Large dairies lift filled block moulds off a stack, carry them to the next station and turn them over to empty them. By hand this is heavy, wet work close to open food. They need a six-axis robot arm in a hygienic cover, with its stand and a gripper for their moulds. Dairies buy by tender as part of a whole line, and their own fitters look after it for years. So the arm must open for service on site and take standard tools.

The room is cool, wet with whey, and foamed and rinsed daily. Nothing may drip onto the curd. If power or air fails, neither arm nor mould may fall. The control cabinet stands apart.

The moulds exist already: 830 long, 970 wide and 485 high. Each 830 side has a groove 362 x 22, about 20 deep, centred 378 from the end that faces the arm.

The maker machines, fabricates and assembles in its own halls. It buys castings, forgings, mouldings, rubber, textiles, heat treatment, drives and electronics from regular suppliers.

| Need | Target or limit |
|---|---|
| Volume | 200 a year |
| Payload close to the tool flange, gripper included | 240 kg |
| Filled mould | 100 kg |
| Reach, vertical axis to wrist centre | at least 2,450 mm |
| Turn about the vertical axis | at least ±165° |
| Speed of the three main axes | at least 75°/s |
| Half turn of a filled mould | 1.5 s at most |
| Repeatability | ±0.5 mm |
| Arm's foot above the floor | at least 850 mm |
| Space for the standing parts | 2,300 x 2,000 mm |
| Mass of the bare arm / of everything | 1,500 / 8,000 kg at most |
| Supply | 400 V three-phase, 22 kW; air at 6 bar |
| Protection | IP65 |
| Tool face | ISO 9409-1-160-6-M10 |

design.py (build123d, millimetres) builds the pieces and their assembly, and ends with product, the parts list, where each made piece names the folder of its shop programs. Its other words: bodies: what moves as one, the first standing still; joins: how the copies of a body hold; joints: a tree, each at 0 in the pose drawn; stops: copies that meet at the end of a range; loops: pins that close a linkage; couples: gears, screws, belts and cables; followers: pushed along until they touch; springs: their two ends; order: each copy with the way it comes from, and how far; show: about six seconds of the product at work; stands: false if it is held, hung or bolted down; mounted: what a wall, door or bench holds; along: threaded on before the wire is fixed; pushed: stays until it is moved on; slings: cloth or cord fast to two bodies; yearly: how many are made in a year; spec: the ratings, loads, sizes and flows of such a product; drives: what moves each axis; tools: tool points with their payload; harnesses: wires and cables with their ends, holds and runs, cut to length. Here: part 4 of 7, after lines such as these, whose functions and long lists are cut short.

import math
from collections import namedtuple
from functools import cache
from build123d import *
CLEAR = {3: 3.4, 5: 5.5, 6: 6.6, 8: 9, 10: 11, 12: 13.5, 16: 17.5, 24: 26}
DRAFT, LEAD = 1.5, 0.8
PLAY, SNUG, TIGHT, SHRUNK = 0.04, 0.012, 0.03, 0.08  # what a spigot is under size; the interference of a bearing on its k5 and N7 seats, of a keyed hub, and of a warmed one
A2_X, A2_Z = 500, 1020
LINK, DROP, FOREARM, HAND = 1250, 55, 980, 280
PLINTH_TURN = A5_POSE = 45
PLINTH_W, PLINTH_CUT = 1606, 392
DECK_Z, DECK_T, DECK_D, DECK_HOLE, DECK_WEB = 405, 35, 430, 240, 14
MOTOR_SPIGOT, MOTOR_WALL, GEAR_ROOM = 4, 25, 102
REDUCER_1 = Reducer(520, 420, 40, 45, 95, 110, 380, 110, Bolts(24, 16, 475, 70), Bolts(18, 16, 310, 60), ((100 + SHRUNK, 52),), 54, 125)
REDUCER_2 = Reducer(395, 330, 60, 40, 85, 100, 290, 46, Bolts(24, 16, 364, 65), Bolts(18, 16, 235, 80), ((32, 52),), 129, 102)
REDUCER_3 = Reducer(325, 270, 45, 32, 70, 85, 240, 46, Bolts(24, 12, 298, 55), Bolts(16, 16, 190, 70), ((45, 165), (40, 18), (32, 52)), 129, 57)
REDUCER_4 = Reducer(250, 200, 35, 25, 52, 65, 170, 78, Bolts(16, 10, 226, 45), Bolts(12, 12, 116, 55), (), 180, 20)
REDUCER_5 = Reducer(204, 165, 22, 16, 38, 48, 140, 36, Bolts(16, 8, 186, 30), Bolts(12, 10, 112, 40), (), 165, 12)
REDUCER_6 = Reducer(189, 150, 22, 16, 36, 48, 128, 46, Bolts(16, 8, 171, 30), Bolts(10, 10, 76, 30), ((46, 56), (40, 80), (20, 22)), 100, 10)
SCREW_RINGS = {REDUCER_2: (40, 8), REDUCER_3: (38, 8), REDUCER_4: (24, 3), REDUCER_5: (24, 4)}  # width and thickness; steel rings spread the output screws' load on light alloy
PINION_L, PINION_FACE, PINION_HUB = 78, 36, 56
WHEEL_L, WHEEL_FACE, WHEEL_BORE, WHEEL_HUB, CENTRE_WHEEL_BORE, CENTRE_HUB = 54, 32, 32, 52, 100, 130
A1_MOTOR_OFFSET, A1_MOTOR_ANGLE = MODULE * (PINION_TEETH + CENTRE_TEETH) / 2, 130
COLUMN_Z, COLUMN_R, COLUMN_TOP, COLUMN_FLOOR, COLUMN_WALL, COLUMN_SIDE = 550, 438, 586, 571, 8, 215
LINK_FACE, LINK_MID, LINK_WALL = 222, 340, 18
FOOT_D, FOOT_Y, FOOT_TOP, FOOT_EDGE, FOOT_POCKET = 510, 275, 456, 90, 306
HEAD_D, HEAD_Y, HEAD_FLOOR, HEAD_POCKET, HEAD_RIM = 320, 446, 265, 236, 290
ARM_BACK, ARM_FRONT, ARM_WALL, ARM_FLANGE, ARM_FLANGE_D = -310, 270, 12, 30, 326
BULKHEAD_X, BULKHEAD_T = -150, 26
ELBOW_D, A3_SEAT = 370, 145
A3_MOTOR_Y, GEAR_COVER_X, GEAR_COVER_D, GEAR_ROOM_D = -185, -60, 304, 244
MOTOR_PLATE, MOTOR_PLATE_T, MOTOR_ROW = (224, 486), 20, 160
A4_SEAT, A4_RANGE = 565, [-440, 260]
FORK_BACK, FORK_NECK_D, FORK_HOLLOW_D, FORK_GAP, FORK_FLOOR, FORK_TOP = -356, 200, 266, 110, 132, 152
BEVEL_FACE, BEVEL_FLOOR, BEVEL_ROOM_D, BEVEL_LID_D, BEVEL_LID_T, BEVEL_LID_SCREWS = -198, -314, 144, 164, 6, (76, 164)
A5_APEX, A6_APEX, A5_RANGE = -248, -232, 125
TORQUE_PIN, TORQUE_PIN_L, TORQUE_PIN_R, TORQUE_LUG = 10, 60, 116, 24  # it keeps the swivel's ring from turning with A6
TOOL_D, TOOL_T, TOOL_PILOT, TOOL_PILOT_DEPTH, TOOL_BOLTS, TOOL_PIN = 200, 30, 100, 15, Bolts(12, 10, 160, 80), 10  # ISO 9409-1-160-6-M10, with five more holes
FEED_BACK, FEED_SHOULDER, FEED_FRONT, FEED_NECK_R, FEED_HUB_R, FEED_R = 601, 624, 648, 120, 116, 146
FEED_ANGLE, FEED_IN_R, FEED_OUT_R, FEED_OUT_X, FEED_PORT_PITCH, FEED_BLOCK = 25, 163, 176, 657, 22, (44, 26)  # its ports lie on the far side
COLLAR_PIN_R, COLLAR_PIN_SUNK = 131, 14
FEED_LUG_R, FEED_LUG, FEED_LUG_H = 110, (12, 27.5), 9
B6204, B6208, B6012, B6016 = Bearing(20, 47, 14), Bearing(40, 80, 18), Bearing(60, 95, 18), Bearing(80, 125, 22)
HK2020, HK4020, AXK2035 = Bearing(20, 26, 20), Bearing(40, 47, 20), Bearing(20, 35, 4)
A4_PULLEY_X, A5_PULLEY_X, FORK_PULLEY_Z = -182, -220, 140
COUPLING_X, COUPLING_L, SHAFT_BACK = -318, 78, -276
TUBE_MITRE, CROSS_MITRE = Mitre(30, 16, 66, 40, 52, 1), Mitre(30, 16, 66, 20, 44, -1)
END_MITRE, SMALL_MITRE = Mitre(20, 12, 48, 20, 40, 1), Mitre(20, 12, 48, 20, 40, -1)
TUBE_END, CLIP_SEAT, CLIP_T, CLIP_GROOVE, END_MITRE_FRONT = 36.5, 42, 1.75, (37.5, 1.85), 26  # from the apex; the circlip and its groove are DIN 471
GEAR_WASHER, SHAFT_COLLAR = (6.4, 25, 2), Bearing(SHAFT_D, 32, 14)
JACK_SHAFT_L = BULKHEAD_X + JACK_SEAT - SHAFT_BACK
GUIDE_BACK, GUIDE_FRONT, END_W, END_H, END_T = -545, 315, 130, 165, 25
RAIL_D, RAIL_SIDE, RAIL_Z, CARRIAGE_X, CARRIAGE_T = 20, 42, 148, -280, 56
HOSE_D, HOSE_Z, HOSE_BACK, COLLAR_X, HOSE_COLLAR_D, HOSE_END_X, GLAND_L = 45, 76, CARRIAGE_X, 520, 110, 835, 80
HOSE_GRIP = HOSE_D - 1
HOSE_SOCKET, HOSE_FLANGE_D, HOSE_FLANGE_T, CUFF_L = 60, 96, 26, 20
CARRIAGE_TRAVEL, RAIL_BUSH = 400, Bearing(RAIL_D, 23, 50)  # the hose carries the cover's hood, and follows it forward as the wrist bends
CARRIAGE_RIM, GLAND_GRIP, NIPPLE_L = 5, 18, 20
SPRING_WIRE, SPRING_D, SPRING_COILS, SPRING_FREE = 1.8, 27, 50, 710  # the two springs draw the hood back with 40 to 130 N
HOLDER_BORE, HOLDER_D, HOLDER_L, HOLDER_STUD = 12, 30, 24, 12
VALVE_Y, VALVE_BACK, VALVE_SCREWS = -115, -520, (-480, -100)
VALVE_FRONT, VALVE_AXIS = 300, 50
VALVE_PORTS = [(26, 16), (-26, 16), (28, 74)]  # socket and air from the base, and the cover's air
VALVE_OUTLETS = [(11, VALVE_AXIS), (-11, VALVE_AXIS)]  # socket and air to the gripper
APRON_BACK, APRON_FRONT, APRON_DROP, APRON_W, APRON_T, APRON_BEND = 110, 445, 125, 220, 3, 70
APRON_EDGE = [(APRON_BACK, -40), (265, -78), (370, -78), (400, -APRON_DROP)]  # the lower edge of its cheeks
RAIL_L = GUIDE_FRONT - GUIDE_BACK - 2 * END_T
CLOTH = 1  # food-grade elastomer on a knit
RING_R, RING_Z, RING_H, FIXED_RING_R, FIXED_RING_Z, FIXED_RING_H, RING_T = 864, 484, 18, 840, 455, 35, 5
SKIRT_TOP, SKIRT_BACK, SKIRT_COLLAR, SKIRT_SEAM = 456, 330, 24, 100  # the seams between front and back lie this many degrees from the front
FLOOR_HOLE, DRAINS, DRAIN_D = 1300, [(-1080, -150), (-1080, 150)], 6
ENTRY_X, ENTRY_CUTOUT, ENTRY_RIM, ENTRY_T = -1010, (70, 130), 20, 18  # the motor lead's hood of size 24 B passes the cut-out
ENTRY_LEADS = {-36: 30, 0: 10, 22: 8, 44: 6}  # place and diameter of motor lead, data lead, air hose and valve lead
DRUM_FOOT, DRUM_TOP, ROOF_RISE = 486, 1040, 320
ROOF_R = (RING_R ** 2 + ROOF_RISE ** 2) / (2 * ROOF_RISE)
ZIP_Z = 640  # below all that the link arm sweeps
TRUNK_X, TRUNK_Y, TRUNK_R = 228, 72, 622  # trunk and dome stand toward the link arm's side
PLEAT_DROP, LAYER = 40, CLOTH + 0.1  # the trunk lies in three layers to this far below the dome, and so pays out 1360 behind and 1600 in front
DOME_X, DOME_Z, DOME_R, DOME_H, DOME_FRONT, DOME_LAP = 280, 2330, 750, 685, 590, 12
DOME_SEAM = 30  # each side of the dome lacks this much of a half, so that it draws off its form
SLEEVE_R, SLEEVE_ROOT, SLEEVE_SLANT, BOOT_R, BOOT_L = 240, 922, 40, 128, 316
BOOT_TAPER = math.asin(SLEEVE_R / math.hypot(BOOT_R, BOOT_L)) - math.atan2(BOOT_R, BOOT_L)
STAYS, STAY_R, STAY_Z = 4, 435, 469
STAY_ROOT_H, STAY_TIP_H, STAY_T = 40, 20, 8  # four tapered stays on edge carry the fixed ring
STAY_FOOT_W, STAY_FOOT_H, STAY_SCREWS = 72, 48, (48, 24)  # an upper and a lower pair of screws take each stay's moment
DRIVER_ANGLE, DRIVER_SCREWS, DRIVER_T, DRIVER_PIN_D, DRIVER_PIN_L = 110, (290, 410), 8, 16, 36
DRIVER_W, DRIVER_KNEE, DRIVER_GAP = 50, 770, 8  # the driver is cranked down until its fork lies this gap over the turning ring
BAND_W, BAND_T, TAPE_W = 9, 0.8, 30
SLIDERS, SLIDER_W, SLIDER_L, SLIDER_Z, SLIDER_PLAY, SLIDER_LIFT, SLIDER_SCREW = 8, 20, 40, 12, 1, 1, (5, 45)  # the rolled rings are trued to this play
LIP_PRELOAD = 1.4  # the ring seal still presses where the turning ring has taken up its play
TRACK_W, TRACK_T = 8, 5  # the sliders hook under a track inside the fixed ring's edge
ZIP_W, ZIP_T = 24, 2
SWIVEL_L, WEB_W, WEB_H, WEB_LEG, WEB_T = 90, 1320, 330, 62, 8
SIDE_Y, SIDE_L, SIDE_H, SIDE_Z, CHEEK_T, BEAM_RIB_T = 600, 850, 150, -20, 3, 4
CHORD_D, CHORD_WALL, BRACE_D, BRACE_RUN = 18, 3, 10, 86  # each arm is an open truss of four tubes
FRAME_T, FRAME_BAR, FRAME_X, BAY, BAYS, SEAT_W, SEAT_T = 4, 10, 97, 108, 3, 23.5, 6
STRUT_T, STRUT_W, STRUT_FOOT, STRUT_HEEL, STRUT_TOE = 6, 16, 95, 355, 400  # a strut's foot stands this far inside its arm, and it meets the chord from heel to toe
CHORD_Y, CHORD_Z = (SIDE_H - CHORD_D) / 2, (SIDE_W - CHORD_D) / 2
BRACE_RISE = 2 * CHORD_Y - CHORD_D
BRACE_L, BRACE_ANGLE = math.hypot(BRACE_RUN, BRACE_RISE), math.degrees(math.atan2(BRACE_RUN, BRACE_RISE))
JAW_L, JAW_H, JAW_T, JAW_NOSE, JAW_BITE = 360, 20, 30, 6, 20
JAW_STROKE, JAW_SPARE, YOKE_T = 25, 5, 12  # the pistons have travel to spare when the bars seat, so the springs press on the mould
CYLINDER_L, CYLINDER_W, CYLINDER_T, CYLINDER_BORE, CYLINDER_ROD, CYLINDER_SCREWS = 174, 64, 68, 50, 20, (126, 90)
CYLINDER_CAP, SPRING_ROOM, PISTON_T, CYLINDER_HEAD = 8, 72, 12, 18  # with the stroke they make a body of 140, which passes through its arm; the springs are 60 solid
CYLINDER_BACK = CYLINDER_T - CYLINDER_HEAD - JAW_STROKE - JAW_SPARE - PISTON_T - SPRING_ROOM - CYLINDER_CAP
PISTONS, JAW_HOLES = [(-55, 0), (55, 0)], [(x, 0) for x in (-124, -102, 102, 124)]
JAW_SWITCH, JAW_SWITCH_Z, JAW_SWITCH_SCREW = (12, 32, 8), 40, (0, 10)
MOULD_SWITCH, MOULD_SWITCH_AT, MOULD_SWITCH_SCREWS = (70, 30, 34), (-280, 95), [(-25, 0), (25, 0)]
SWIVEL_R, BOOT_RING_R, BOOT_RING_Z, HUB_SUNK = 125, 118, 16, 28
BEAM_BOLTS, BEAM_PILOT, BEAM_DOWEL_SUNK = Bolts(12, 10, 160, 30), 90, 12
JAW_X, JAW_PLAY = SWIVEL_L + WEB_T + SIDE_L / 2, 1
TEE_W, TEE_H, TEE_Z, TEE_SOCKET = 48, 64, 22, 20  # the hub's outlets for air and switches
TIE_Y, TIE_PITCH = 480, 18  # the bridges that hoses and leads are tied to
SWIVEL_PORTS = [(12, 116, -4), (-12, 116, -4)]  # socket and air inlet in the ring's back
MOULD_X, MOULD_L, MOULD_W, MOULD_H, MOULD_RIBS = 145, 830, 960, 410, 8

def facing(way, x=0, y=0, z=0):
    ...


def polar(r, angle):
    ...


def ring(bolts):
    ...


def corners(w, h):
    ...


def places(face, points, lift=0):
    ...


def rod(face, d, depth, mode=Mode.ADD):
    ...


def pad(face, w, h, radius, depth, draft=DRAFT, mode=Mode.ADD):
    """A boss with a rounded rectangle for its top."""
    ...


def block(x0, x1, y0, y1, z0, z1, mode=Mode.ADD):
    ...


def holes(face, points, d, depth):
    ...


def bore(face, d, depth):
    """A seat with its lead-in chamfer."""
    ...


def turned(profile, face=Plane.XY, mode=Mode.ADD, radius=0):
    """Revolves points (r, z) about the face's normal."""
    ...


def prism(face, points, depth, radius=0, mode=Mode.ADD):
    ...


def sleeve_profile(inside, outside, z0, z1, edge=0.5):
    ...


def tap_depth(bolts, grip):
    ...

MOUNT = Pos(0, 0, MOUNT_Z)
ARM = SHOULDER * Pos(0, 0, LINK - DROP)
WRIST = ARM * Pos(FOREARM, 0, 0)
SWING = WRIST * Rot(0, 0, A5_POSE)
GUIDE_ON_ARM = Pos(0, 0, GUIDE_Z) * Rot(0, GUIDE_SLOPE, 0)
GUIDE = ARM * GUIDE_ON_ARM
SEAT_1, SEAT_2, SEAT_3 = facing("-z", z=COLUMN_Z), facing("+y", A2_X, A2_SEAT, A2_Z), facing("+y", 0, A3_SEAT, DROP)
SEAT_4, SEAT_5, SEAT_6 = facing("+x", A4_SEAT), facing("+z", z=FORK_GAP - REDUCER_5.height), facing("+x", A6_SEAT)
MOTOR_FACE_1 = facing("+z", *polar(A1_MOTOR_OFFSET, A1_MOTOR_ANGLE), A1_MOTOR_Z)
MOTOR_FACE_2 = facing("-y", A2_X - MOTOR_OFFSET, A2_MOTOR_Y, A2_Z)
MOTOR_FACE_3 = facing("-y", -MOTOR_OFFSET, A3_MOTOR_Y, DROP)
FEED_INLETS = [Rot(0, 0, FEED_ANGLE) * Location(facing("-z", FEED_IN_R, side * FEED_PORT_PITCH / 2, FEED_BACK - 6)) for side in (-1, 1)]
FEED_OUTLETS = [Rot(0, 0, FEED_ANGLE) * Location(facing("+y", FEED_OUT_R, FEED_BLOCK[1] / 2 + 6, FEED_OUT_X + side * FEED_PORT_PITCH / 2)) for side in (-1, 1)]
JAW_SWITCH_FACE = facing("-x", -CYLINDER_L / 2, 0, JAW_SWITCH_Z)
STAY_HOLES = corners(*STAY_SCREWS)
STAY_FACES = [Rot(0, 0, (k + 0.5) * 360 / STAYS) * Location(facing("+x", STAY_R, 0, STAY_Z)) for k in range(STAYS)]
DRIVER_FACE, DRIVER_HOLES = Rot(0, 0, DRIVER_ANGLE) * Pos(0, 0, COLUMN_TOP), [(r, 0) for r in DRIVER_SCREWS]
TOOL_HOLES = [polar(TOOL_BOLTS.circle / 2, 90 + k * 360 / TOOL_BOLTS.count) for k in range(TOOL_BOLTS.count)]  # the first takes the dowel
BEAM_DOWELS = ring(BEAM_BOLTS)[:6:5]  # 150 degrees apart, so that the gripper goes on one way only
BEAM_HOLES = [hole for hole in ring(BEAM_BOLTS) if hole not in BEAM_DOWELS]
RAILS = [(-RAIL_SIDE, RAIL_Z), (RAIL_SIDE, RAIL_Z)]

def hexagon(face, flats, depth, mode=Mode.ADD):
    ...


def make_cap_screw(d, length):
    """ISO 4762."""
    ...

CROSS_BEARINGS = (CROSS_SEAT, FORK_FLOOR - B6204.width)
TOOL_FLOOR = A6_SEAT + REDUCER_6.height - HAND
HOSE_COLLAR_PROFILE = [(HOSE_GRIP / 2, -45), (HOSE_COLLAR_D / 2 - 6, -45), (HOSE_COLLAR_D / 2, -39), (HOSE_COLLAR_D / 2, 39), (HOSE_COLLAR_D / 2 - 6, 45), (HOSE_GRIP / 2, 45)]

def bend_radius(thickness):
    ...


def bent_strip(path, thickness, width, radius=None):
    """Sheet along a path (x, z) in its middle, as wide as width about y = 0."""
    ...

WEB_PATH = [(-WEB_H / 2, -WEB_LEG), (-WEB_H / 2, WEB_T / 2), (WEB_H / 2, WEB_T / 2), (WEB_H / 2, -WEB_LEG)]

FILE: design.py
def make_apron_cheek():
    """Welded in under each edge of the apron."""
    front, top = APRON_FRONT - APRON_T / 2 - 0.1, -APRON_T - 0.1
    with BuildPart() as part:
        with BuildSketch() as outline:
            Polygon(*APRON_EDGE, (front, -APRON_DROP), (front, top), (APRON_BACK, top), align=None)
            fillet(outline.vertices().sort_by_distance((front, top, 0))[0], APRON_BEND)
        extrude(amount=APRON_T)
    return part.part


def make_guide_rail():
    with BuildPart() as part:
        rod(facing("-z"), RAIL_D, RAIL_L)
        for end in (facing("-z"), facing("+z", z=RAIL_L)):
            rod(end, 8, 22, Mode.SUBTRACT)
    return part.part


CARRIAGE_BACK, CARRIAGE_FRONT = CARRIAGE_X - CARRIAGE_T / 2, CARRIAGE_X + CARRIAGE_T / 2
STOP_TUBE_L, SPRING_L = CARRIAGE_BACK - GUIDE_BACK - END_T, GUIDE_FRONT - END_T - CARRIAGE_FRONT
STOP_ROD_L = SPRING_L - CARRIAGE_TRAVEL
HOSE_WAY_R = HOSE_D / 2 + 0.25  # the hose slides through its socket
HOSE_SOCKET_PROFILE = [(HOSE_WAY_R + 1, -END_T), (HOSE_SOCKET / 2 - 1, -END_T), ((HOSE_SOCKET + SHRUNK) / 2, 2 - END_T), ((HOSE_SOCKET + SHRUNK) / 2, 0), (HOSE_FLANGE_D / 2, 0),
                       (HOSE_FLANGE_D / 2, HOSE_FLANGE_T - 4), (HOSE_FLANGE_D / 2 - 4, HOSE_FLANGE_T), (HOSE_WAY_R + 1, HOSE_FLANGE_T), (HOSE_WAY_R, HOSE_FLANGE_T - 1),
                       (HOSE_WAY_R, 1 - END_T)]


def make_stop_tube():
    with BuildPart() as part:
        rod(facing("-z"), RAIL_D + 5, STOP_TUBE_L)
        rod(facing("-z"), RAIL_D + 1, STOP_TUBE_L, Mode.SUBTRACT)
    return part.part


def make_stop_rod():
    """Stops the carriage before its springs are solid"""
    with BuildPart() as part:
        rod(facing("-z"), RAIL_D, STOP_ROD_L)
        rod(facing("-z"), 8, 22, Mode.SUBTRACT)
    return part.part


def make_return_spring():
    with BuildPart() as part:
        rod(facing("-z"), SPRING_D, SPRING_L)
        rod(facing("-z"), SPRING_D - 2 * SPRING_WIRE, SPRING_L, Mode.SUBTRACT)
    return part.part


CARRIAGE_REAR = Location(facing("-x", -CARRIAGE_T / 2)) * Rot(0, 0, 180)


def make_hose_carriage():
    face = facing("+x", CARRIAGE_T / 2)
    with BuildPart() as part:
        eye, ear = HOSE_GRIP / 2 + CARRIAGE_RIM, RAIL_BUSH.d / 2 + CARRIAGE_RIM
        with BuildSketch(face) as outline:
            with Locations((0, RAIL_Z)):
                SlotCenterToCenter(2 * RAIL_SIDE, 2 * ear)
            with Locations((0, HOSE_Z)):
                Circle(eye)
                Rectangle(RAIL_D, RAIL_Z - HOSE_Z, align=(Align.CENTER, Align.MIN))
            fillet([v for v in outline.vertices() if abs(abs(v.X) - RAIL_D / 2) < 0.01], 10)
        extrude(outline.sketch, CARRIAGE_T, dir=-face.z_dir)
        holes(face, RAILS, RAIL_D + 1, CARRIAGE_T)
        holes(face, [(0, HOSE_Z)], HOSE_GRIP, CARRIAGE_T)
        for place in places(CARRIAGE_REAR, RAILS):
            bore(place, RAIL_BUSH.d, RAIL_BUSH.width)
    return part.part


def make_hose_nipple():
    """Pressed into the guide's rear end, it leads the cover's air from a push-in fitting into the bellows"""
    seat = (HOSE_SOCKET + SHRUNK) / 2
    with BuildPart() as part:
        turned([(HOSE_GRIP / 2, -END_T), (seat - 1, -END_T), (seat, 2 - END_T), (seat, 0), (seat + 4, 0), (seat + 4, 5), (8, 5), (8, NIPPLE_L), (3, NIPPLE_L), (3, -4), (HOSE_GRIP / 2, -4)])
    return part.part


def make_line_holder(height, tilt=0):
    """Its rubber insert grips hose and cable, which run along x, and leave through flared mouths."""
    head, r, half = Pos(0, 0, height) * Rot(0, 90 + tilt, 0), HOLDER_BORE / 2, HOLDER_L / 2
    with BuildPart() as part:
        rod(Plane.XY, 8, HOLDER_STUD)
        hexagon(facing("-z"), 13, 6)
        rod(facing("-z"), 12, height)
        turned(sleeve_profile(0, HOLDER_D, -half, half, 2), head)
        turned([(0, -half), (r + 4, -half), (r, 6 - half), (r, half - 6), (r + 4, half), (0, half)], head, Mode.SUBTRACT)
    return part.part


def make_hose_socket():
    with BuildPart() as part:
        turned(HOSE_SOCKET_PROFILE)
    return part.part


def make_hose_bellows():
    """Drawn closed; it opens to three times this length as the carriage runs forward. Its folds are left off"""
    with BuildPart() as part:
        turned(sleeve_profile(HOSE_D - 4, HOSE_D, -CUFF_L, STOP_TUBE_L + CUFF_L))
    return part.part


def make_hose_collar():
    with BuildPart() as part:
        turned(HOSE_COLLAR_PROFILE)
    return part.part


HOSE_WAY = [(HOSE_BACK, 0, HOSE_Z), (COLLAR_X + 80, 0, HOSE_Z), (HOSE_END_X - 85, 0, HOSE_Z - 22), (HOSE_END_X + 10, 0, HOSE_Z - 100)]
HOSE_END = Plane(HOSE_WAY[-1], (0, 1, 0), Vector(HOSE_WAY[-1]) - Vector(HOSE_WAY[-2]))


def make_hose_gland():
    """Its saddle is bonded to the cover's sleeve, into which it blows the air."""
    arm = (GUIDE_ON_ARM * Location(HOSE_END.offset(-GLAND_L))).inverse()
    sleeve = arm * Location(facing("+x", FOREARM))
    with BuildPart() as part:
        rod(sleeve, 2 * (SLEEVE_R + CLOTH + 3), FOREARM)
        rod(arm * Pos(HOSE_END_X - 18, 0, SLEEVE_R + 10), 115, 40, Mode.INTERSECT)
        rod(facing("-z"), HOSE_D + 12, GLAND_L + 10)
        rod(sleeve, 2 * (SLEEVE_R + CLOTH) + 0.2, FOREARM, Mode.SUBTRACT)
        rod(facing("-z"), HOSE_GRIP, GLAND_L + 10, Mode.SUBTRACT)
    return part.part


def make_protective_hose():
    with BuildPart() as part:
        with BuildLine() as way:
            FilletPolyline(*HOSE_WAY[:-1], HOSE_END.offset(GLAND_GRIP - GLAND_L).origin, radius=150)
        with BuildSketch(facing("+x", *HOSE_WAY[0])):
            Circle(HOSE_D / 2)
            Circle(HOSE_D / 2 - 4, mode=Mode.SUBTRACT)
        sweep(path=way.line)
    return part.part


def make_valve_unit():
    """Valve block and air reservoir of the gripper, along x. Its regulator feeds the cover's air to the blue hose."""
    with BuildPart() as part:
        prism(facing("+x", -50), [(-40, 0), (40, 0), (40, 84), (-40, 84)], -50 - VALVE_BACK, 8)
        for port in VALVE_PORTS:
            rod(facing("-x", VALVE_BACK - 12, *port), 12, 12)
        turned([(0, -680), (8, -680), (18, -640), (14, -630), (14, -560), (24, -560), (24, -10), (20, -10), (20, 10), (46, 14), (46, 60), (36, 64), (36, 285), (20, VALVE_FRONT),
                (0, VALVE_FRONT)], facing("+x", z=VALVE_AXIS))
        for port in VALVE_OUTLETS:
            rod(facing("+x", VALVE_FRONT + 12, *port), 12, 12)
        holes(facing("-z"), [(x, 0) for x in VALVE_SCREWS], CLEAR[6], 84)
        holes(facing("+z", z=84), [(x, 0) for x in VALVE_SCREWS], 12, 42)
    return part.part


# Cover. A panel that lies flat before it is welded is ruled between two edges, given for a share t from 0 to 1; dome, roof and the skirt's back are stretched warm over forms.

def on_circle(x, r, z, angle):
    return Vector(x + polar(r, angle)[0], polar(r, angle)[1], z)


def skirt_front_lines(t):
    return [on_circle(0, FIXED_RING_R, z, SKIRT_SEAM * (2 * t - 1)) for z in (CLOTH, SKIRT_TOP)]


def skirt_point(angle, z):
    """The skirt's back bellies out from the ring, most of all straight behind."""
    up = z / SKIRT_TOP
    return on_circle(0, FIXED_RING_R + SKIRT_BACK * (1 - 0.22 * up - 0.78 * up ** 2) * polar(1, 90 * (180 - angle) / (180 - SKIRT_SEAM))[0], z, angle)


def skirt_curve(z, cloth=0, past=0):
    """Round the back at one height, from seam to seam or some degrees past them, inside the cloth or outside."""
    points = []
    for k in range(17):
        angle = 180 + (180 - SKIRT_SEAM + past) * (k / 8 - 1)
        here = skirt_point(angle, z)
        normal = (skirt_point(angle + 0.01, z) - here).cross(skirt_point(angle, z + 0.1) - here).normalized()
        points.append(here + Vector(normal.X, normal.Y) * (cloth / (1 - normal.Z ** 2)))
    return Edge.make_spline(points, parameters=list(range(17)))


def skirt_belly(cloth=0):
    """The form of the skirt's back, or the cloth that lies on it."""
    rims = []
    for z in (k * (SKIRT_TOP + 24) / 6 - 12 for k in range(7)):
        curves = [skirt_curve(z, layer, 2) for layer in {0, cloth}]
        ends = [(curves[0] @ k, curves[1] @ k) for k in (0, 1)] if cloth else [(curves[0] @ 0, curves[0] @ 1)]
        rims.append(Wire([*curves, *(Edge.make_line(*pair) for pair in ends)]))
    return Solid.make_loft(rims)


def collar_lines(t):
    return on_circle(0, FIXED_RING_R, SKIRT_TOP, 180 * t), on_circle(0, FIXED_RING_R, SKIRT_TOP + SKIRT_COLLAR, 180 * t)


def hem_lines(t):
    return on_circle(0, RING_R, DRUM_FOOT, 180 * t), on_circle(0, RING_R, ZIP_Z, 180 * t)


def drum_lines(t):
    return on_circle(0, RING_R, ZIP_Z, 180 * t), on_circle(0, RING_R, DRUM_TOP, 180 * t)


def roof_ball(grow=0):
    with BuildPart() as part:
        with Locations((0, 0, ROOF_RISE - ROOF_R)):
            Sphere(ROOF_R + grow)
    return part.part


def dome_half(side, grow=0):
    """The room in one side of the dome; it reaches past the seam to its own middle."""
    with BuildPart() as part:
        with BuildSketch(facing("-y", y=-side * DOME_SEAM)) as half:
            Ellipse(DOME_R + grow, DOME_H + grow)
            Rectangle(2 * DOME_R, 4 * DOME_H, align=(Align.MIN, Align.CENTER), mode=Mode.INTERSECT)
        revolve(half.sketch, Axis((0, -side * DOME_SEAM, 0), (0, 0, side)), 180)
    return part.part


def under_dome(x, y):
    """The height of the dome's underside from its centre, at a place from the trunk's axis."""
    return -DOME_H * math.sqrt(1 - ((TRUNK_X + x - DOME_X) ** 2 + (abs(y) + DOME_SEAM) ** 2) / DOME_R ** 2)


def trunk_lines(t, layer=0):
    """The outer layer hangs from the dome, the second turns up inside it, and the third goes down again to the roof."""
    x, y = polar(TRUNK_R - layer * LAYER, 90.01 + 359.98 * t)
    roof = DRUM_TOP + ROOF_RISE - ROOF_R + math.sqrt(ROOF_R ** 2 - (TRUNK_X + x) ** 2 - (TRUNK_Y + y) ** 2)
    dome = DOME_Z + under_dome(x, y)
    return [Vector(TRUNK_X + x, TRUNK_Y + y, z) for z in (roof + (-6 if layer == 2 else 3), dome - (PLEAT_DROP if layer else CLOTH))]


def elbow_seam(angle):
    """Where sleeve and boot meet, from the wrist's centre. Both touch one sphere, so the seam lies in a plane."""
    axis, aside = Vector(*polar(1, A5_POSE)), Vector(*polar(1, A5_POSE + 90))
    spoke = aside * polar(1, angle)[0] + Vector(0, 0, polar(1, angle)[1])
    rim, back = axis * BOOT_L + spoke * BOOT_R, spoke * math.sin(BOOT_TAPER) - axis * math.cos(BOOT_TAPER)
    normal = axis + Vector(math.cos(BOOT_TAPER), 0, 0)
    return rim + back * ((SLEEVE_R * math.sin(BOOT_TAPER) - rim.dot(normal)) / back.dot(normal)), rim


def boot_lines(t):
    return elbow_seam(0.05 + 359.9 * t)


def tape_lines(t):
    seam, rim = boot_lines(t)
    along = (rim - seam).normalized()
    edge = seam + (seam - along * seam.dot(along)).normalized() * CLOTH
    return edge, edge + along * TAPE_W


def sleeve_lines(t):
    seam = boot_lines(t)[0]
    return Vector(SLEEVE_ROOT - A2_X - FOREARM + SLEEVE_SLANT * seam.Z / SLEEVE_R, seam.Y, seam.Z), seam


def panel(lines, *openings):
    """Cloth on the outside of the ruled face. An opening is (face, diameter, depth)."""
    shares = [k / 48 for k in range(49)]
    edges = [Edge.make_spline(list(points), parameters=shares) for points in zip(*map(lines, shares))]
    face = Face.make_surface_from_curves(*edges)
    (a, b), (c, _) = lines(0.5), lines(0.51)
    outward = math.copysign(CLOTH, face.normal_at(a).dot((c - a).cross(b - a)))
    for mouth, d, depth in openings:
        face = face.cut(Solid.make_cylinder(d / 2, depth, Plane(Location(mouth)).offset(-depth))).face()
    with BuildPart() as part:
        thicken(face, outward)
    return part.part


DOME = Pos(DOME_X, TRUNK_Y, DOME_Z)
DOME_HEM = [(TRUNK_X + x - DOME_X, under_dome(x, y) - DOME_LAP) for x, y in (polar(TRUNK_R, angle) for angle in range(0, 181, 30))]  # seen from the side
DOME_OPENINGS = [((-TRUNK_Y, A2_Z + LINK - DROP - DOME_Z), SLEEVE_R + LAYER, SLEEVE_R + LAYER),  # place, half width and half height; the hose collar stands aslant
                 ((-TRUNK_Y, ((MOUNT * DOME).inverse() * GUIDE * Pos(COLLAR_X - 45, 0, HOSE_Z)).position.Z), HOSE_COLLAR_D / 2 + 0.8, HOSE_COLLAR_D / 2 + 3)]


def make_skirt_front():
    return panel(skirt_front_lines)


def make_skirt_back():
    with BuildPart() as part:
        add(skirt_belly(CLOTH))
        block(-2 * RING_R, polar(FIXED_RING_R + CLOTH, SKIRT_SEAM)[0], -2 * RING_R, 2 * RING_R, CLOTH, SKIRT_TOP, Mode.INTERSECT)
    return part.part


def make_skirt_floor():
    """The cover's air presses it on to the plinth plate, and leaves with any condensate by two holes where it overhangs"""
    back = skirt_curve(0, CLOTH)
    with BuildPart() as part:
        with BuildSketch():
            with BuildLine():
                add(back)
                ThreePointArc(back @ 1, (FIXED_RING_R + CLOTH, 0), back @ 0)
            make_face()
            Circle(FLOOR_HOLE / 2, mode=Mode.SUBTRACT)
            with Locations(DRAINS):
                Circle(DRAIN_D / 2, mode=Mode.SUBTRACT)
            with Locations((ENTRY_X, 0)):
                RectangleRounded(*ENTRY_CUTOUT, 8, mode=Mode.SUBTRACT)
        extrude(amount=CLOTH, dir=(0, 0, 1))
    return part.part


def make_cable_entry():
    """Its frame is bonded to the skirt's floor behind the plinth; split grommets in it seal round the cabinet's leads. Drawn as one"""
    with BuildPart() as part:
        pad(facing("-z"), *(side + 2 * ENTRY_RIM for side in ENTRY_CUTOUT), 8, ENTRY_T, 0)
        for y, d in ENTRY_LEADS.items():
            rod(facing("-z", 0, y), d, ENTRY_T, Mode.SUBTRACT)
    return part.part


def make_skirt_collar():
    return panel(collar_lines)


def make_drum_hem():
    return panel(hem_lines)


def make_drum_panel():
    return panel(drum_lines)


def make_drum_roof():
    """A shallow cap, of which the trunk leaves a crescent that slants down to the rear."""
    with BuildPart() as part:
        add(roof_ball(CLOTH))
        add(roof_ball(), mode=Mode.SUBTRACT)
        block(-ROOF_R, ROOF_R, -ROOF_R, ROOF_R, 0, ROOF_R, Mode.INTERSECT)
        rod(facing("-z", TRUNK_X, TRUNK_Y), 2 * (TRUNK_R - LAYER), ROOF_R, Mode.SUBTRACT)
    return part.part


def make_trunk_pleat():
    """Elastic tapes in the seams draw the pleat in again as the arm comes back. They are left off"""
    return panel(lambda t: trunk_lines(t, 1))


def make_trunk_lining():
    return panel(lambda t: trunk_lines(t, 2))


def make_cover_trunk():
    return panel(trunk_lines)


def dome_hem(inset=0):
    """What is cut off below the dome, seen from the side."""
    hem = [(x, z - inset) for x, z in DOME_HEM]
    with BuildSketch(Plane.XZ) as waste:
        with BuildLine():
            Spline(hem)
            Polyline(hem[0], (hem[0][0], -DOME_H - 10), (hem[-1][0], -DOME_H - 10), hem[-1])
        make_face()
    return waste.sketch


def dome_openings(inset=0):
    with BuildSketch(Plane.YZ) as openings:
        for place, across, up in DOME_OPENINGS:
            with Locations(place):
                Ellipse(across - inset, up - inset)
    return openings.sketch


def dome_side(side, back, front):
    with BuildPart() as part:
        add(dome_half(side, CLOTH))
        add(dome_half(side), mode=Mode.SUBTRACT)
        block(back, front, min(0, side * DOME_R), max(0, side * DOME_R), -DOME_R, DOME_R, Mode.INTERSECT)
        extrude(dome_hem(), DOME_R, both=True, mode=Mode.SUBTRACT)
    return part.part


def make_left_dome():
    return dome_side(1, -2 * DOME_R, DOME_FRONT)


def make_right_dome():
    return dome_side(-1, -2 * DOME_R, DOME_FRONT)


def make_dome_front():
    """The sleeve and the hose collar pass it."""
    with BuildPart() as part:
        add([dome_side(side, DOME_FRONT, 2 * DOME_R) for side in (-1, 1)])
        extrude(dome_openings(), 2 * DOME_R, mode=Mode.SUBTRACT)
    return part.part


def make_cover_sleeve():
    return panel(sleeve_lines, (WRIST.inverse() * GUIDE * Location(HOSE_END.offset(30)), HOSE_D + 13.5, 160))


def make_seam_tape():
    return panel(tape_lines)


def make_sleeve_tape():
    """Lies over the sleeve's seam at A4."""
    return panel(lambda t: [on_circle(0, SLEEVE_R + CLOTH, z, 0.05 + 359.9 * t) for z in (0, TAPE_W)])


def make_waist_zip():
    """Parts the drum from its hem, so that the cover can be pushed up. Nothing that doesn't stretch lies above it in the link arm's way."""
    with BuildPart() as part:
        hoop(RING_R + CLOTH + ZIP_T, ZIP_T, ZIP_W)
    return part.part


def make_dome_zip():
    """Opens the dome's rear seam from the trunk upward, over the motors and the valve unit."""
    size = math.sqrt(1 - (DOME_SEAM / DOME_R) ** 2)
    foot = math.degrees(math.asin(under_dome(CLOTH - TRUNK_R, 0) / DOME_H / size))
    seam = [polar(size, foot + angle) for angle in range(0, 101, 10)]
    inside, outside = ([((DOME_R + lift) * x, (DOME_H + lift) * z) for x, z in seam] for lift in (CLOTH, CLOTH + ZIP_T))
    with BuildPart() as part:
        with BuildSketch(Plane.XZ):
            with BuildLine():
                Spline(inside)
                Spline(outside)
                Line(inside[0], outside[0])
                Line(inside[-1], outside[-1])
            make_face()
        extrude(amount=ZIP_W / 2, both=True)
    return part.part


def make_band_clamp(r, taper=0):
    """Round cloth that lies on a ring of radius r. Its worm screw is left off"""
    low, high = r + CLOTH / math.cos(taper), r + CLOTH / math.cos(taper) - BAND_W * math.tan(taper)
    with BuildPart() as part:
        turned([(low, 0), (low + BAND_T, 0), (high + BAND_T, BAND_W), (high, BAND_W)])
    return part.part


def make_wrist_boot():
    return panel(boot_lines)


TRACK_R, TRACK_TOP = FIXED_RING_R - RING_T - 0.1, FIXED_RING_Z + FIXED_RING_H
SLIDER_FACES = [Rot(0, 0, (k + 0.25) * 360 / SLIDERS) * Location(facing("+x", RING_R, 0, SLIDER_Z)) for k in range(SLIDERS)]


def hoop(radius, thickness, height):
    rod(facing("-z"), 2 * radius, height)
    rod(facing("-z"), 2 * (radius - thickness), height, Mode.SUBTRACT)


def make_fixed_ring():
    with BuildPart() as part:
        hoop(FIXED_RING_R, RING_T, FIXED_RING_H)
    return part.part


def make_ring_track():
    with BuildPart() as part:
        hoop(TRACK_R, TRACK_W, TRACK_T)
    return part.part


def make_turning_ring():
    with BuildPart() as part:
        hoop(RING_R, RING_T, RING_H)
        for face in SLIDER_FACES:
            rod(face * Pos(0, 0, 1), SLIDER_SCREW[0], RING_T + 2, Mode.SUBTRACT)
    return part.part


SLIDER_ROOF, SLIDER_BACK = TRACK_TOP + 0.2 - RING_Z - SLIDER_Z, TRACK_R - TRACK_W - SLIDER_PLAY - RING_R
SLIDER_SLOT, SLIDER_TIP = TRACK_T + SLIDER_LIFT, TRACK_R - SLIDER_PLAY - RING_R
SLIDER_BLOCK = (-SLIDER_W / 2, SLIDER_W / 2, SLIDER_ROOF - SLIDER_SLOT - 6, SLIDER_ROOF + 12, -RING_T - 0.1 - SLIDER_L, -RING_T - 0.1)


def make_ring_slider():
    """Rides on the track, and its hook holds the turning ring down against the cover's air and pull."""
    with BuildPart() as part:
        block(*SLIDER_BLOCK)
        block(-SLIDER_W, SLIDER_W, SLIDER_BLOCK[2], SLIDER_ROOF, SLIDER_TIP, 0, Mode.SUBTRACT)
        block(-SLIDER_W, SLIDER_W, SLIDER_ROOF - SLIDER_SLOT, SLIDER_ROOF, SLIDER_BACK, 0, Mode.SUBTRACT)
        rod(Plane.XY, CLEAR[SLIDER_SCREW[0]], 2 * SLIDER_L, Mode.SUBTRACT)
    return part.part


def make_ring_seal():
    """Stretched round the fixed ring. The cover's air presses its long lip against the inside of the turning ring, however this lifts or shifts.
    The lip stands as moulded, before the ring bends it in."""
    r, lip, h = FIXED_RING_R - 0.3, RING_R - RING_T + LIP_PRELOAD, RING_Z - SKIRT_TOP - SKIRT_COLLAR - 0.5
    with BuildPart() as part:
        turned([(r, -h), (r + 6, -h), (lip, 4.5), (lip, 5.5), (r + 6, 0), (r + 6, 4), (r, 4)])
    return part.part


STAY_L, STAY_DROP = TRACK_R - STAY_R - STAY_T, STAY_Z - FIXED_RING_Z
STAY_SEATS = [face * Location(facing("-x", STAY_T / 2, 0, STAY_T)) * Rot(0, 0, -90) for face in STAY_FACES]


def make_ring_stay():
    """Its tip is flush with the fixed ring's lower edge, and the sliders' hooks pass over it. TIG fillets of 5 run down both sides of the root, and of 4 down both sides of the tip."""
    with BuildPart() as part:
        with BuildSketch():
            Polygon((0, -STAY_ROOT_H / 2), (STAY_L, -STAY_DROP), (STAY_L, STAY_TIP_H - STAY_DROP), (0, STAY_ROOT_H / 2), align=None)
        extrude(amount=STAY_T)
    return part.part


def make_stay_foot():
    """Stands on the ledge under the base's flat, which sets the ring's height."""
    with BuildPart() as part:
        pad(facing("-z"), STAY_FOOT_W, STAY_FOOT_H, 4, STAY_T, 0)
        holes(facing("-z"), STAY_HOLES, CLEAR[8], STAY_T)
    return part.part


DRIVER_R, DRIVER_FORK_Z = RING_R - RING_T - DRIVER_PIN_D / 2, RING_Z + RING_H + DRIVER_GAP + DRIVER_T / 2 - COLUMN_TOP
DRIVER_PATH = [(DRIVER_SCREWS[0] - 18, DRIVER_T / 2), (DRIVER_KNEE, DRIVER_T / 2), (DRIVER_KNEE, DRIVER_FORK_Z), (DRIVER_R + 8, DRIVER_FORK_Z)]

def make_ring_driver():
    """Its fork takes the turning ring round with the column, and holds the pin close above its weld."""
    with BuildPart() as part:
        bent_strip(DRIVER_PATH, DRIVER_T, DRIVER_W)
        upright = part.edges().filter_by(Axis.Z).group_by(Axis.X)
        fillet(upright[0] + upright[-1], 4)
        holes(facing("+z", z=DRIVER_T), DRIVER_HOLES, CLEAR[8], DRIVER_T)
        with BuildSketch(facing("+z", DRIVER_R + 10, 0, DRIVER_FORK_Z)):
            SlotCenterToCenter(30, DRIVER_PIN_D + 0.8)
        extrude(amount=DRIVER_T / 2, both=True, mode=Mode.SUBTRACT)
    return part.part


def make_driver_pin():
    """A TIG bead runs down each side of it, where it lies against the turning ring."""
    with BuildPart() as part:
        rod(facing("-z"), DRIVER_PIN_D, DRIVER_PIN_L)
    return part.part


# Gripper; z leaves the tool face

def make_feed_stator():
    """Along the forearm. It is pressed on to the A4 reducer's case, and a lug between two of the case screws' heads keeps it from turning."""
    grip, way, lip = (REDUCER_4.spigot - PLAY - SHRUNK) / 2, FORK_NECK_D / 2 + 3, FEED_FRONT - 4
    with BuildPart() as part:
        turned([(grip + LEAD, FEED_BACK), (FEED_NECK_R, FEED_BACK), (FEED_NECK_R, FEED_SHOULDER - 0.1), (FEED_HUB_R, FEED_SHOULDER - 0.1), (FEED_HUB_R, lip + 0.1), (FEED_NECK_R, lip + 0.1),
                (FEED_NECK_R, FEED_FRONT), (way, FEED_FRONT), (way, A4_SEAT + REDUCER_4.case + 4), (grip - 6, A4_SEAT + REDUCER_4.case + 4), (grip - 6, A4_SEAT + REDUCER_4.case),
                (grip, A4_SEAT + REDUCER_4.case), (grip, FEED_BACK + LEAD)])
        pad(Rot(0, 0, FEED_ANGLE) * Location(facing("-z", FEED_IN_R - 20, 0, FEED_BACK)), 66, FEED_BLOCK[0], 5, 20, 0)
        pad(facing("-z", FEED_LUG_R, 0, FEED_BACK - FEED_LUG_H), *FEED_LUG, 2, FEED_LUG_H, 0)
        for port in FEED_INLETS:
            rod(port, 12, 6)
        rod(FEED_INLETS[1], 6, 16, Mode.SUBTRACT)
    return part.part


def make_feed_rotor():
    """Runs on the stator, and a pin in the fork takes it round."""
    inside, lip, (long, thick) = FEED_HUB_R + 0.05, FEED_FRONT - 4, FEED_BLOCK
    with BuildPart() as part:
        turned([(inside, FEED_SHOULDER), (FEED_R - 3, FEED_SHOULDER), (FEED_R, FEED_SHOULDER + 3), (FEED_R, FEED_FRONT), (FEED_NECK_R + 0.5, FEED_FRONT), (FEED_NECK_R + 0.5, lip), (inside, lip)])
        back = Rot(0, 0, FEED_ANGLE) * Location(facing("-z", FEED_OUT_R, 0, FEED_OUT_X - long / 2))
        pad(back, 26, thick, 4, long, 0)
        pad(back * Pos(-20, 0), 50, thick, 4, FEED_FRONT - FEED_OUT_X + long / 2, 0)
        for port in FEED_OUTLETS:
            rod(port, 12, 6)
        rod(FEED_OUTLETS[1], 6, 16, Mode.SUBTRACT)
        rod(facing("+z", 0, -COLLAR_PIN_R, FEED_FRONT), TORQUE_PIN + 0.2, 16, Mode.SUBTRACT)
    return part.part


def make_swivel_hub():
    """Its own screws hold it on the tool flange. A spigot takes the gripper's weight while this is fitted, and a dowel and a diamond pin place it."""
    front, spigot, tip = facing("+z", z=SWIVEL_L), BEAM_PILOT / 2 - 0.15, SWIVEL_L + WEB_T + 4
    with BuildPart() as part:
        turned([(0, -4), (TOOL_PILOT / 2 - PLAY, -4), (TOOL_PILOT / 2 - PLAY, 0), (104, 0), (104, 8), (98, 8), (98, 62), (112, 62), (112, SWIVEL_L), (spigot, SWIVEL_L),
                (spigot, tip - 2), (spigot - 2, tip), (0, tip)])
        pad(facing("-z", z=SWIVEL_L), TEE_W, TEE_H, 3, WEB_T + TEE_Z + 10, 0)  # outlet block
        holes(front, TOOL_HOLES[1:], CLEAR[10], SWIVEL_L)
        holes(front, TOOL_HOLES[1:], 17.5, HUB_SUNK)
        with BuildSketch():  # the spigot centres it, so the flange's dowel has a radial slot
            SlotCenterPoint(TOOL_HOLES[0], Vector(TOOL_HOLES[0]) * 1.0125, TOOL_PIN + PLAY)
        extrude(amount=12, mode=Mode.SUBTRACT)
        holes(front, BEAM_HOLES, BEAM_BOLTS.d, tap_depth(BEAM_BOLTS, WEB_T))
        holes(front, BEAM_DOWELS, TOOL_PIN, BEAM_DOWEL_SUNK)
    return part.part


def boot_seat(z):
    return BOOT_R + (BOOT_L - HAND - z) * math.tan(BOOT_TAPER)


def make_swivel_ring():
    low, high = BOOT_RING_Z - 0.1, BOOT_L - HAND + 0.1
    with BuildPart() as part:
        turned([(105, 0), (SWIVEL_R, 0), (SWIVEL_R, low), (BOOT_RING_R - 0.05, low), (BOOT_RING_R - 0.05, high), (SWIVEL_R, high), (SWIVEL_R, 60), (SWIVEL_R - 2, 61.9),
                (98.05, 61.9), (98.05, 8.1), (105, 8.1)])
        rod(facing("-z", 0, -TORQUE_PIN_R), TORQUE_PIN + 0.5, 13.5, Mode.SUBTRACT)
        for port in SWIVEL_PORTS:
            rod(facing("-z", *port), 12, 5)
        rod(facing("-z", *SWIVEL_PORTS[1]), 6, 16, Mode.SUBTRACT)
    return part.part


def make_boot_ring():
    """Carries the boot, and runs free on the swivel's ring: the hand rolls inside the cover, and neither A4 nor A6 wrings the cloth."""
    with BuildPart() as part:
        turned([(BOOT_RING_R, BOOT_RING_Z), (boot_seat(BOOT_RING_Z), BOOT_RING_Z), (BOOT_R, BOOT_L - HAND), (BOOT_RING_R, BOOT_L - HAND)])
    return part.part


BEAM_FRONT = Pos(0, 0, WEB_T) * Rot(0, 0, -90)


def make_gripper_beam():
    with BuildPart() as part:
        bent_strip(WEB_PATH, WEB_T, WEB_W)
        holes(BEAM_FRONT, BEAM_HOLES, CLEAR[BEAM_BOLTS.d], WEB_T)
        holes(BEAM_FRONT, BEAM_DOWELS, TOOL_PIN, WEB_T)
        rod(BEAM_FRONT, BEAM_PILOT, WEB_T, Mode.SUBTRACT)
        holes(BEAM_FRONT, [(side * TIE_Y, (k - 0.5) * TIE_PITCH) for side in (-1, 1) for k in range(4)], 8, WEB_T)
        holes(BEAM_FRONT * Pos(*MOULD_SWITCH_AT), MOULD_SWITCH_SCREWS, CLEAR[6], WEB_T)
    return part.part


def make_mould_switch():
    """Looks at the mould's back wall, 13 away"""
    with BuildPart() as part:
        pad(facing("-z"), *MOULD_SWITCH[:2], 4, MOULD_SWITCH[2], 0)
        holes(facing("-z"), MOULD_SWITCH_SCREWS, 6, 12)
    return part.part


def make_jaw_switch():
    """Reads the piston's magnet: open, or seated within 1 mm. A bar that stands on the rim, or runs on for want of a mould, gives neither"""
    top = facing("+z", z=JAW_SWITCH[2])
    with BuildPart() as part:
        pad(top, *JAW_SWITCH[:2], 2, JAW_SWITCH[2], 0)
        holes(top, [JAW_SWITCH_SCREW], CLEAR[3], JAW_SWITCH[2])
    return part.part


def make_arm_chord():
    with BuildPart() as part:
        rod(facing("-z"), CHORD_D, SIDE_L)
        rod(facing("-z"), CHORD_D - 2 * CHORD_WALL, SIDE_L, Mode.SUBTRACT)
    return part.part


def make_chord_cap():
    """Welded on, it keeps whey and wash water out of the tube."""
    with BuildPart() as part:
        rod(facing("-z"), CHORD_D, CHEEK_T)
    return part.part


def make_arm_frame(thickness, end):
    """Stands across an arm, with a chord in each corner."""
    with BuildPart() as part:
        with BuildSketch():
            Rectangle(2 * CHORD_Y + FRAME_BAR, 2 * CHORD_Z + FRAME_BAR)
            RectangleRounded(2 * CHORD_Y + FRAME_BAR - 2 * end, 2 * CHORD_Z - FRAME_BAR, 14, mode=Mode.SUBTRACT)
            with Locations(corners(2 * CHORD_Y, 2 * CHORD_Z)):
                Circle(CHORD_D / 2 + 0.1, mode=Mode.SUBTRACT)
        extrude(amount=thickness)
    return part.part


def make_arm_strut():
    """Ties an inner chord to the beam, so that the clamp doesn't spread the arms"""
    with BuildPart() as part:
        with BuildSketch():
            Polygon((0, STRUT_FOOT - STRUT_W / 2), (STRUT_HEEL, 0), (STRUT_TOE, 0), (STRUT_TOE, STRUT_T), (0, STRUT_FOOT + STRUT_W / 2), align=None)
        extrude(amount=STRUT_T)
    return part.part


def make_arm_brace():
    """Its mitred ends lie against an upper and a lower chord."""
    with BuildPart() as part:
        Cylinder(BRACE_D / 2, BRACE_L + 2 * BRACE_D)
        Box(2 * BRACE_L, 2 * BRACE_D, BRACE_RISE, rotation=(0, -BRACE_ANGLE, 0), mode=Mode.INTERSECT)
    return part.part


SEAT_HOLES = [(side * CYLINDER_SCREWS[0] / 2, CYLINDER_SCREWS[1] / 2) for side in (-1, 1)]


def make_cylinder_seat():
    """Lies along an inner chord in an arm's middle bay"""
    edge = CHORD_Y - CHORD_D / 2 + 0.5
    with BuildPart() as part:
        pad(facing("-z", 0, edge - SEAT_W / 2), CYLINDER_L, SEAT_W, 3, SEAT_T, 0)
        holes(facing("+z", z=SEAT_T), SEAT_HOLES, CLEAR[8], SEAT_T)
    return part.part


def make_gripper_cheek():
    """Closes the beam's end. Its x points down."""
    with BuildPart() as part:
        pad(facing("-z"), WEB_H + WEB_T, WEB_LEG + WEB_T, 8, CHEEK_T, 0)
    return part.part


def make_beam_rib():
    """Stands in the beam's channel, behind an arm's struts"""
    with BuildPart() as part:
        with BuildSketch() as outline:
            Rectangle(WEB_H - WEB_T - 0.2, WEB_LEG, align=(Align.CENTER, Align.MIN))
            chamfer(outline.vertices().group_by(Axis.Y)[0], bend_radius(WEB_T) + 2)
        extrude(amount=BEAM_RIB_T)
    return part.part


JAW_Z = CYLINDER_T + JAW_STROKE + YOKE_T


def make_cylinder_body():
    """Without air, its springs push the pistons out. The middle rod guides the yoke, and the lock grips it."""
    front, cap = facing("+z", z=CYLINDER_T), CYLINDER_BACK + CYLINDER_CAP
    with BuildPart() as part:
        pad(front, CYLINDER_L, CYLINDER_W, 6, CYLINDER_HEAD, 0)
        for place, d in zip(places(front, [*PISTONS, (0, 0)]), (CYLINDER_BORE, CYLINDER_BORE, CYLINDER_ROD)):
            rod(place, d + 10, CYLINDER_T - CYLINDER_BACK)
        pad(front.shift_origin((8 - CYLINDER_L / 2, 0, CYLINDER_T)), 16, 22, 2, CYLINDER_T, 0)  # rail for the port and the switch
        for side in (-1, 1):
            pad(facing("-z", side * CYLINDER_SCREWS[0] / 2), 22, CYLINDER_SCREWS[1] + 20, 6, 12, 0)
        holes(front, [*PISTONS, (0, 0)], CYLINDER_ROD + 0.1, CYLINDER_T - cap)
        holes(front.offset(-CYLINDER_HEAD), PISTONS, CYLINDER_BORE + 0.1, CYLINDER_T - CYLINDER_HEAD - cap)
        holes(facing("-z"), corners(*CYLINDER_SCREWS), 8, 12)
        holes(JAW_SWITCH_FACE, [JAW_SWITCH_SCREW], 3, 5.5)
    return part.part


def make_cylinder_yoke():
    back, piston = JAW_Z - YOKE_T, CYLINDER_T - CYLINDER_HEAD - JAW_SPARE
    with BuildPart() as part:
        pad(facing("+z", z=JAW_Z), 2 * JAW_HOLES[-1][0] + 24, 30, 6, YOKE_T, 0)
        rod(facing("+z", z=back), CYLINDER_ROD, CYLINDER_T - CYLINDER_BACK - CYLINDER_CAP - 4)
        for x, y in PISTONS:
            rod(facing("+z", x, y, back), CYLINDER_ROD, back - piston)
            rod(facing("+z", x, y, piston), CYLINDER_BORE, PISTON_T)
        holes(facing("+z", z=JAW_Z), JAW_HOLES, CLEAR[8], YOKE_T)
    return part.part


def make_clamp_bar():
    """Its chamfered nose finds the mould's groove, and seats there without play."""
    with BuildPart() as part:
        block(-JAW_L / 2, JAW_L / 2, -JAW_H / 2, JAW_H / 2, 0, JAW_T)
        chamfer(part.edges().group_by(Axis.Z)[-1], JAW_NOSE)
        holes(facing("-z"), JAW_HOLES, 8, 18)
    return part.part


def make_block_mould():
    """Along x from the tool face, z up; the clamp bars go into the grooves of its rim."""
    half, groove, pitch = MOULD_W / 2, SIDE_Y - JAW_Z - JAW_T, MOULD_L / MOULD_RIBS
    with BuildPart() as part:
        block(MOULD_X, MOULD_X + MOULD_L, -groove - JAW_BITE, groove + JAW_BITE, -75, 25)
        block(MOULD_X, MOULD_X + MOULD_L - pitch / 2, 62 - half, half - 62, 0, MOULD_H)
        for k in range(MOULD_RIBS):
            prism(facing("+x", MOULD_X + (k + 0.55) * pitch), [(-half, 0), (half, 0), (half, MOULD_H - 65), (half - 50, MOULD_H), (50 - half, MOULD_H), (-half, MOULD_H - 65)], 0.55 * pitch)
        block(MOULD_X + 6, MOULD_X + MOULD_L - pitch / 2 - 6, 68 - half, half - 68, -75, MOULD_H - 6, Mode.SUBTRACT)
        for way, side in (("+y", 1), ("-y", -1)):
            mouth, straight = facing(way, JAW_X, side * (groove + JAW_BITE), SIDE_Z), JAW_BITE - JAW_NOSE - JAW_PLAY
            with BuildSketch(mouth.offset(-straight)) as seat:
                Rectangle(JAW_L + 2 * JAW_PLAY, JAW_H + 2 * JAW_PLAY)
            extrude(seat.sketch, straight, mode=Mode.SUBTRACT)
            extrude(seat.sketch, JAW_NOSE + 2 * JAW_PLAY, dir=-mouth.z_dir, taper=45, mode=Mode.SUBTRACT)
    return part.part


# Where the copies stand

def at(link, face):
    return link * Location(face)


def screws(face, points, d, length, grip):
    return [place * make_cap_screw(d, length) for place in places(face, points, grip)]


def bolt_ring(face, bolts, grip):
    return screws(face, ring(bolts), bolts.d, bolts.length, grip)


def second_pin(face, pair, lift):
    """Its x runs along the line from the first pin."""
    (ax, ay), (bx, by) = pair
    return face * Pos(bx, by, lift) * Rot(0, 0, math.degrees(math.atan2(by - ay, bx - ax)))


def keys_on(shaft, d, heights):
    return [shaft * Pos(d / 2, 0, z) for z in heights]


PLINTH = Rot(0, 0, PLINTH_TURN)
CORNER_R = (PLINTH_W - PLINTH_CUT) / math.sqrt(2)
REDUCERS = (REDUCER_1, REDUCER_2, REDUCER_3, REDUCER_4, REDUCER_5, REDUCER_6)
SEATS = (at(MOUNT, SEAT_1), at(MOUNT, SEAT_2), at(ARM, SEAT_3), at(ARM, SEAT_4), at(SWING, SEAT_5), at(SWING, SEAT_6))
CARRIERS = (*SEATS[:4], at(WRIST, SEAT_5), SEATS[5])
INPUTS = (SEATS[0] * Rot(0, 0, -A1_MOTOR_ANGLE), *CARRIERS[1:])
OUTPUT_SEATS = (0, *(thickness for _, thickness in SCREW_RINGS.values()), 0)  # what lies under the screws' heads
OUTPUT_GRIPS = (DECK_T, FOOT_Y - LINK_FACE - 8, HEAD_FLOOR - LINK_FACE - 8, BEVEL_FLOOR - FORK_BACK - 6, FORK_FLOOR - FORK_GAP - OUTPUT_SEATS[4], -TOOL_FLOOR - TOOL_PILOT_DEPTH)
OUTPUT_FACES = [carrier * Pos(0, 0, reducer.height + grip) for carrier, reducer, grip in zip(CARRIERS, REDUCERS, OUTPUT_GRIPS)]
WHEELS = [INPUTS[k] * Rot(180, 0, 0) * Pos(0, 0, back) for k, back in enumerate((REDUCER_1.sunk, REDUCER_2.sunk, A3_SEAT - A3_MOTOR_Y - GEAR_ROOM))]
MAIN_FACES = (at(MOUNT, MOTOR_FACE_1), at(MOUNT, MOTOR_FACE_2), at(ARM, MOTOR_FACE_3))
MAIN_MOTORS = [face * Rot(0, 0, angle) for face, angle in zip(MAIN_FACES, (0, 180, 180))]
MAIN_ROTORS = [face * Rot(0, 0, angle) for face, angle in zip(MAIN_FACES, (A1_MOTOR_ANGLE, 0, 0))]
PINIONS = [rotor * Rot(180, 0, 0) * Pos(0, 0, MOTOR_SPIGOT) for rotor in MAIN_ROTORS]
GEAR_ENDS = [place * Pos(0, 0, PINION_L) for place in PINIONS] + [place * Pos(0, 0, WHEEL_L) for place in WHEELS[1:]]
ARM_END = at(ARM, facing("-x", ARM_BACK))
WRIST_MOTORS = [at(ARM, facing("-x", ARM_BACK - MOTOR_PLATE_T, 0, z)) for z in (MOTOR_ROW, -MOTOR_ROW, 0)]
LINES = [at(ARM, facing("+x", z=z)) for z in (MOTOR_ROW, -MOTOR_ROW, 0)]  # the lines of the A4, A5 and A6 motors
A4_SHAFT, A5_SHAFT, A6_SHAFT = (LINES[2] * Pos(0, 0, x) for x in (A4_PULLEY_X, A5_PULLEY_X, SHAFT_BACK))
JACK_SHAFTS = [line * Pos(0, 0, SHAFT_BACK) for line in LINES[:2]]
CROSS_SEATS = [at(WRIST, facing("+z", A5_APEX)), at(WRIST, facing("-z", A6_APEX)), at(WRIST, facing("-z"))]
CROSS_SHAFTS = [seat * Rot(0, 0, angle) for seat, angle in zip(CROSS_SEATS, (0, 180 / SMALL_MITRE.teeth, 180 / SMALL_MITRE.teeth - A5_POSE))]
END_MITRES = [at(WRIST, facing("-x", A6_APEX)), at(SWING, facing("+x"))]
MITRE_FRONTS = [at(gear, facing("-z", z=END_MITRE_FRONT)) for gear in END_MITRES]
CROSS_GEARS = list(zip(CROSS_SHAFTS, (CROSS_MITRE, SMALL_MITRE, SMALL_MITRE)))
A6_COLLAR = A5_SHAFT * Pos(0, 0, -AXK2035.width - SHAFT_COLLAR.width)
SMALL_BEARINGS = [*(line * Pos(0, 0, BULKHEAD_X) for line in LINES[:2]), *(seat * Pos(0, 0, z) for seat in CROSS_SEATS for z in CROSS_BEARINGS),
                  *(shaft * Pos(0, 0, JACK_SHAFT_L - B6204.width) for shaft in JACK_SHAFTS)]
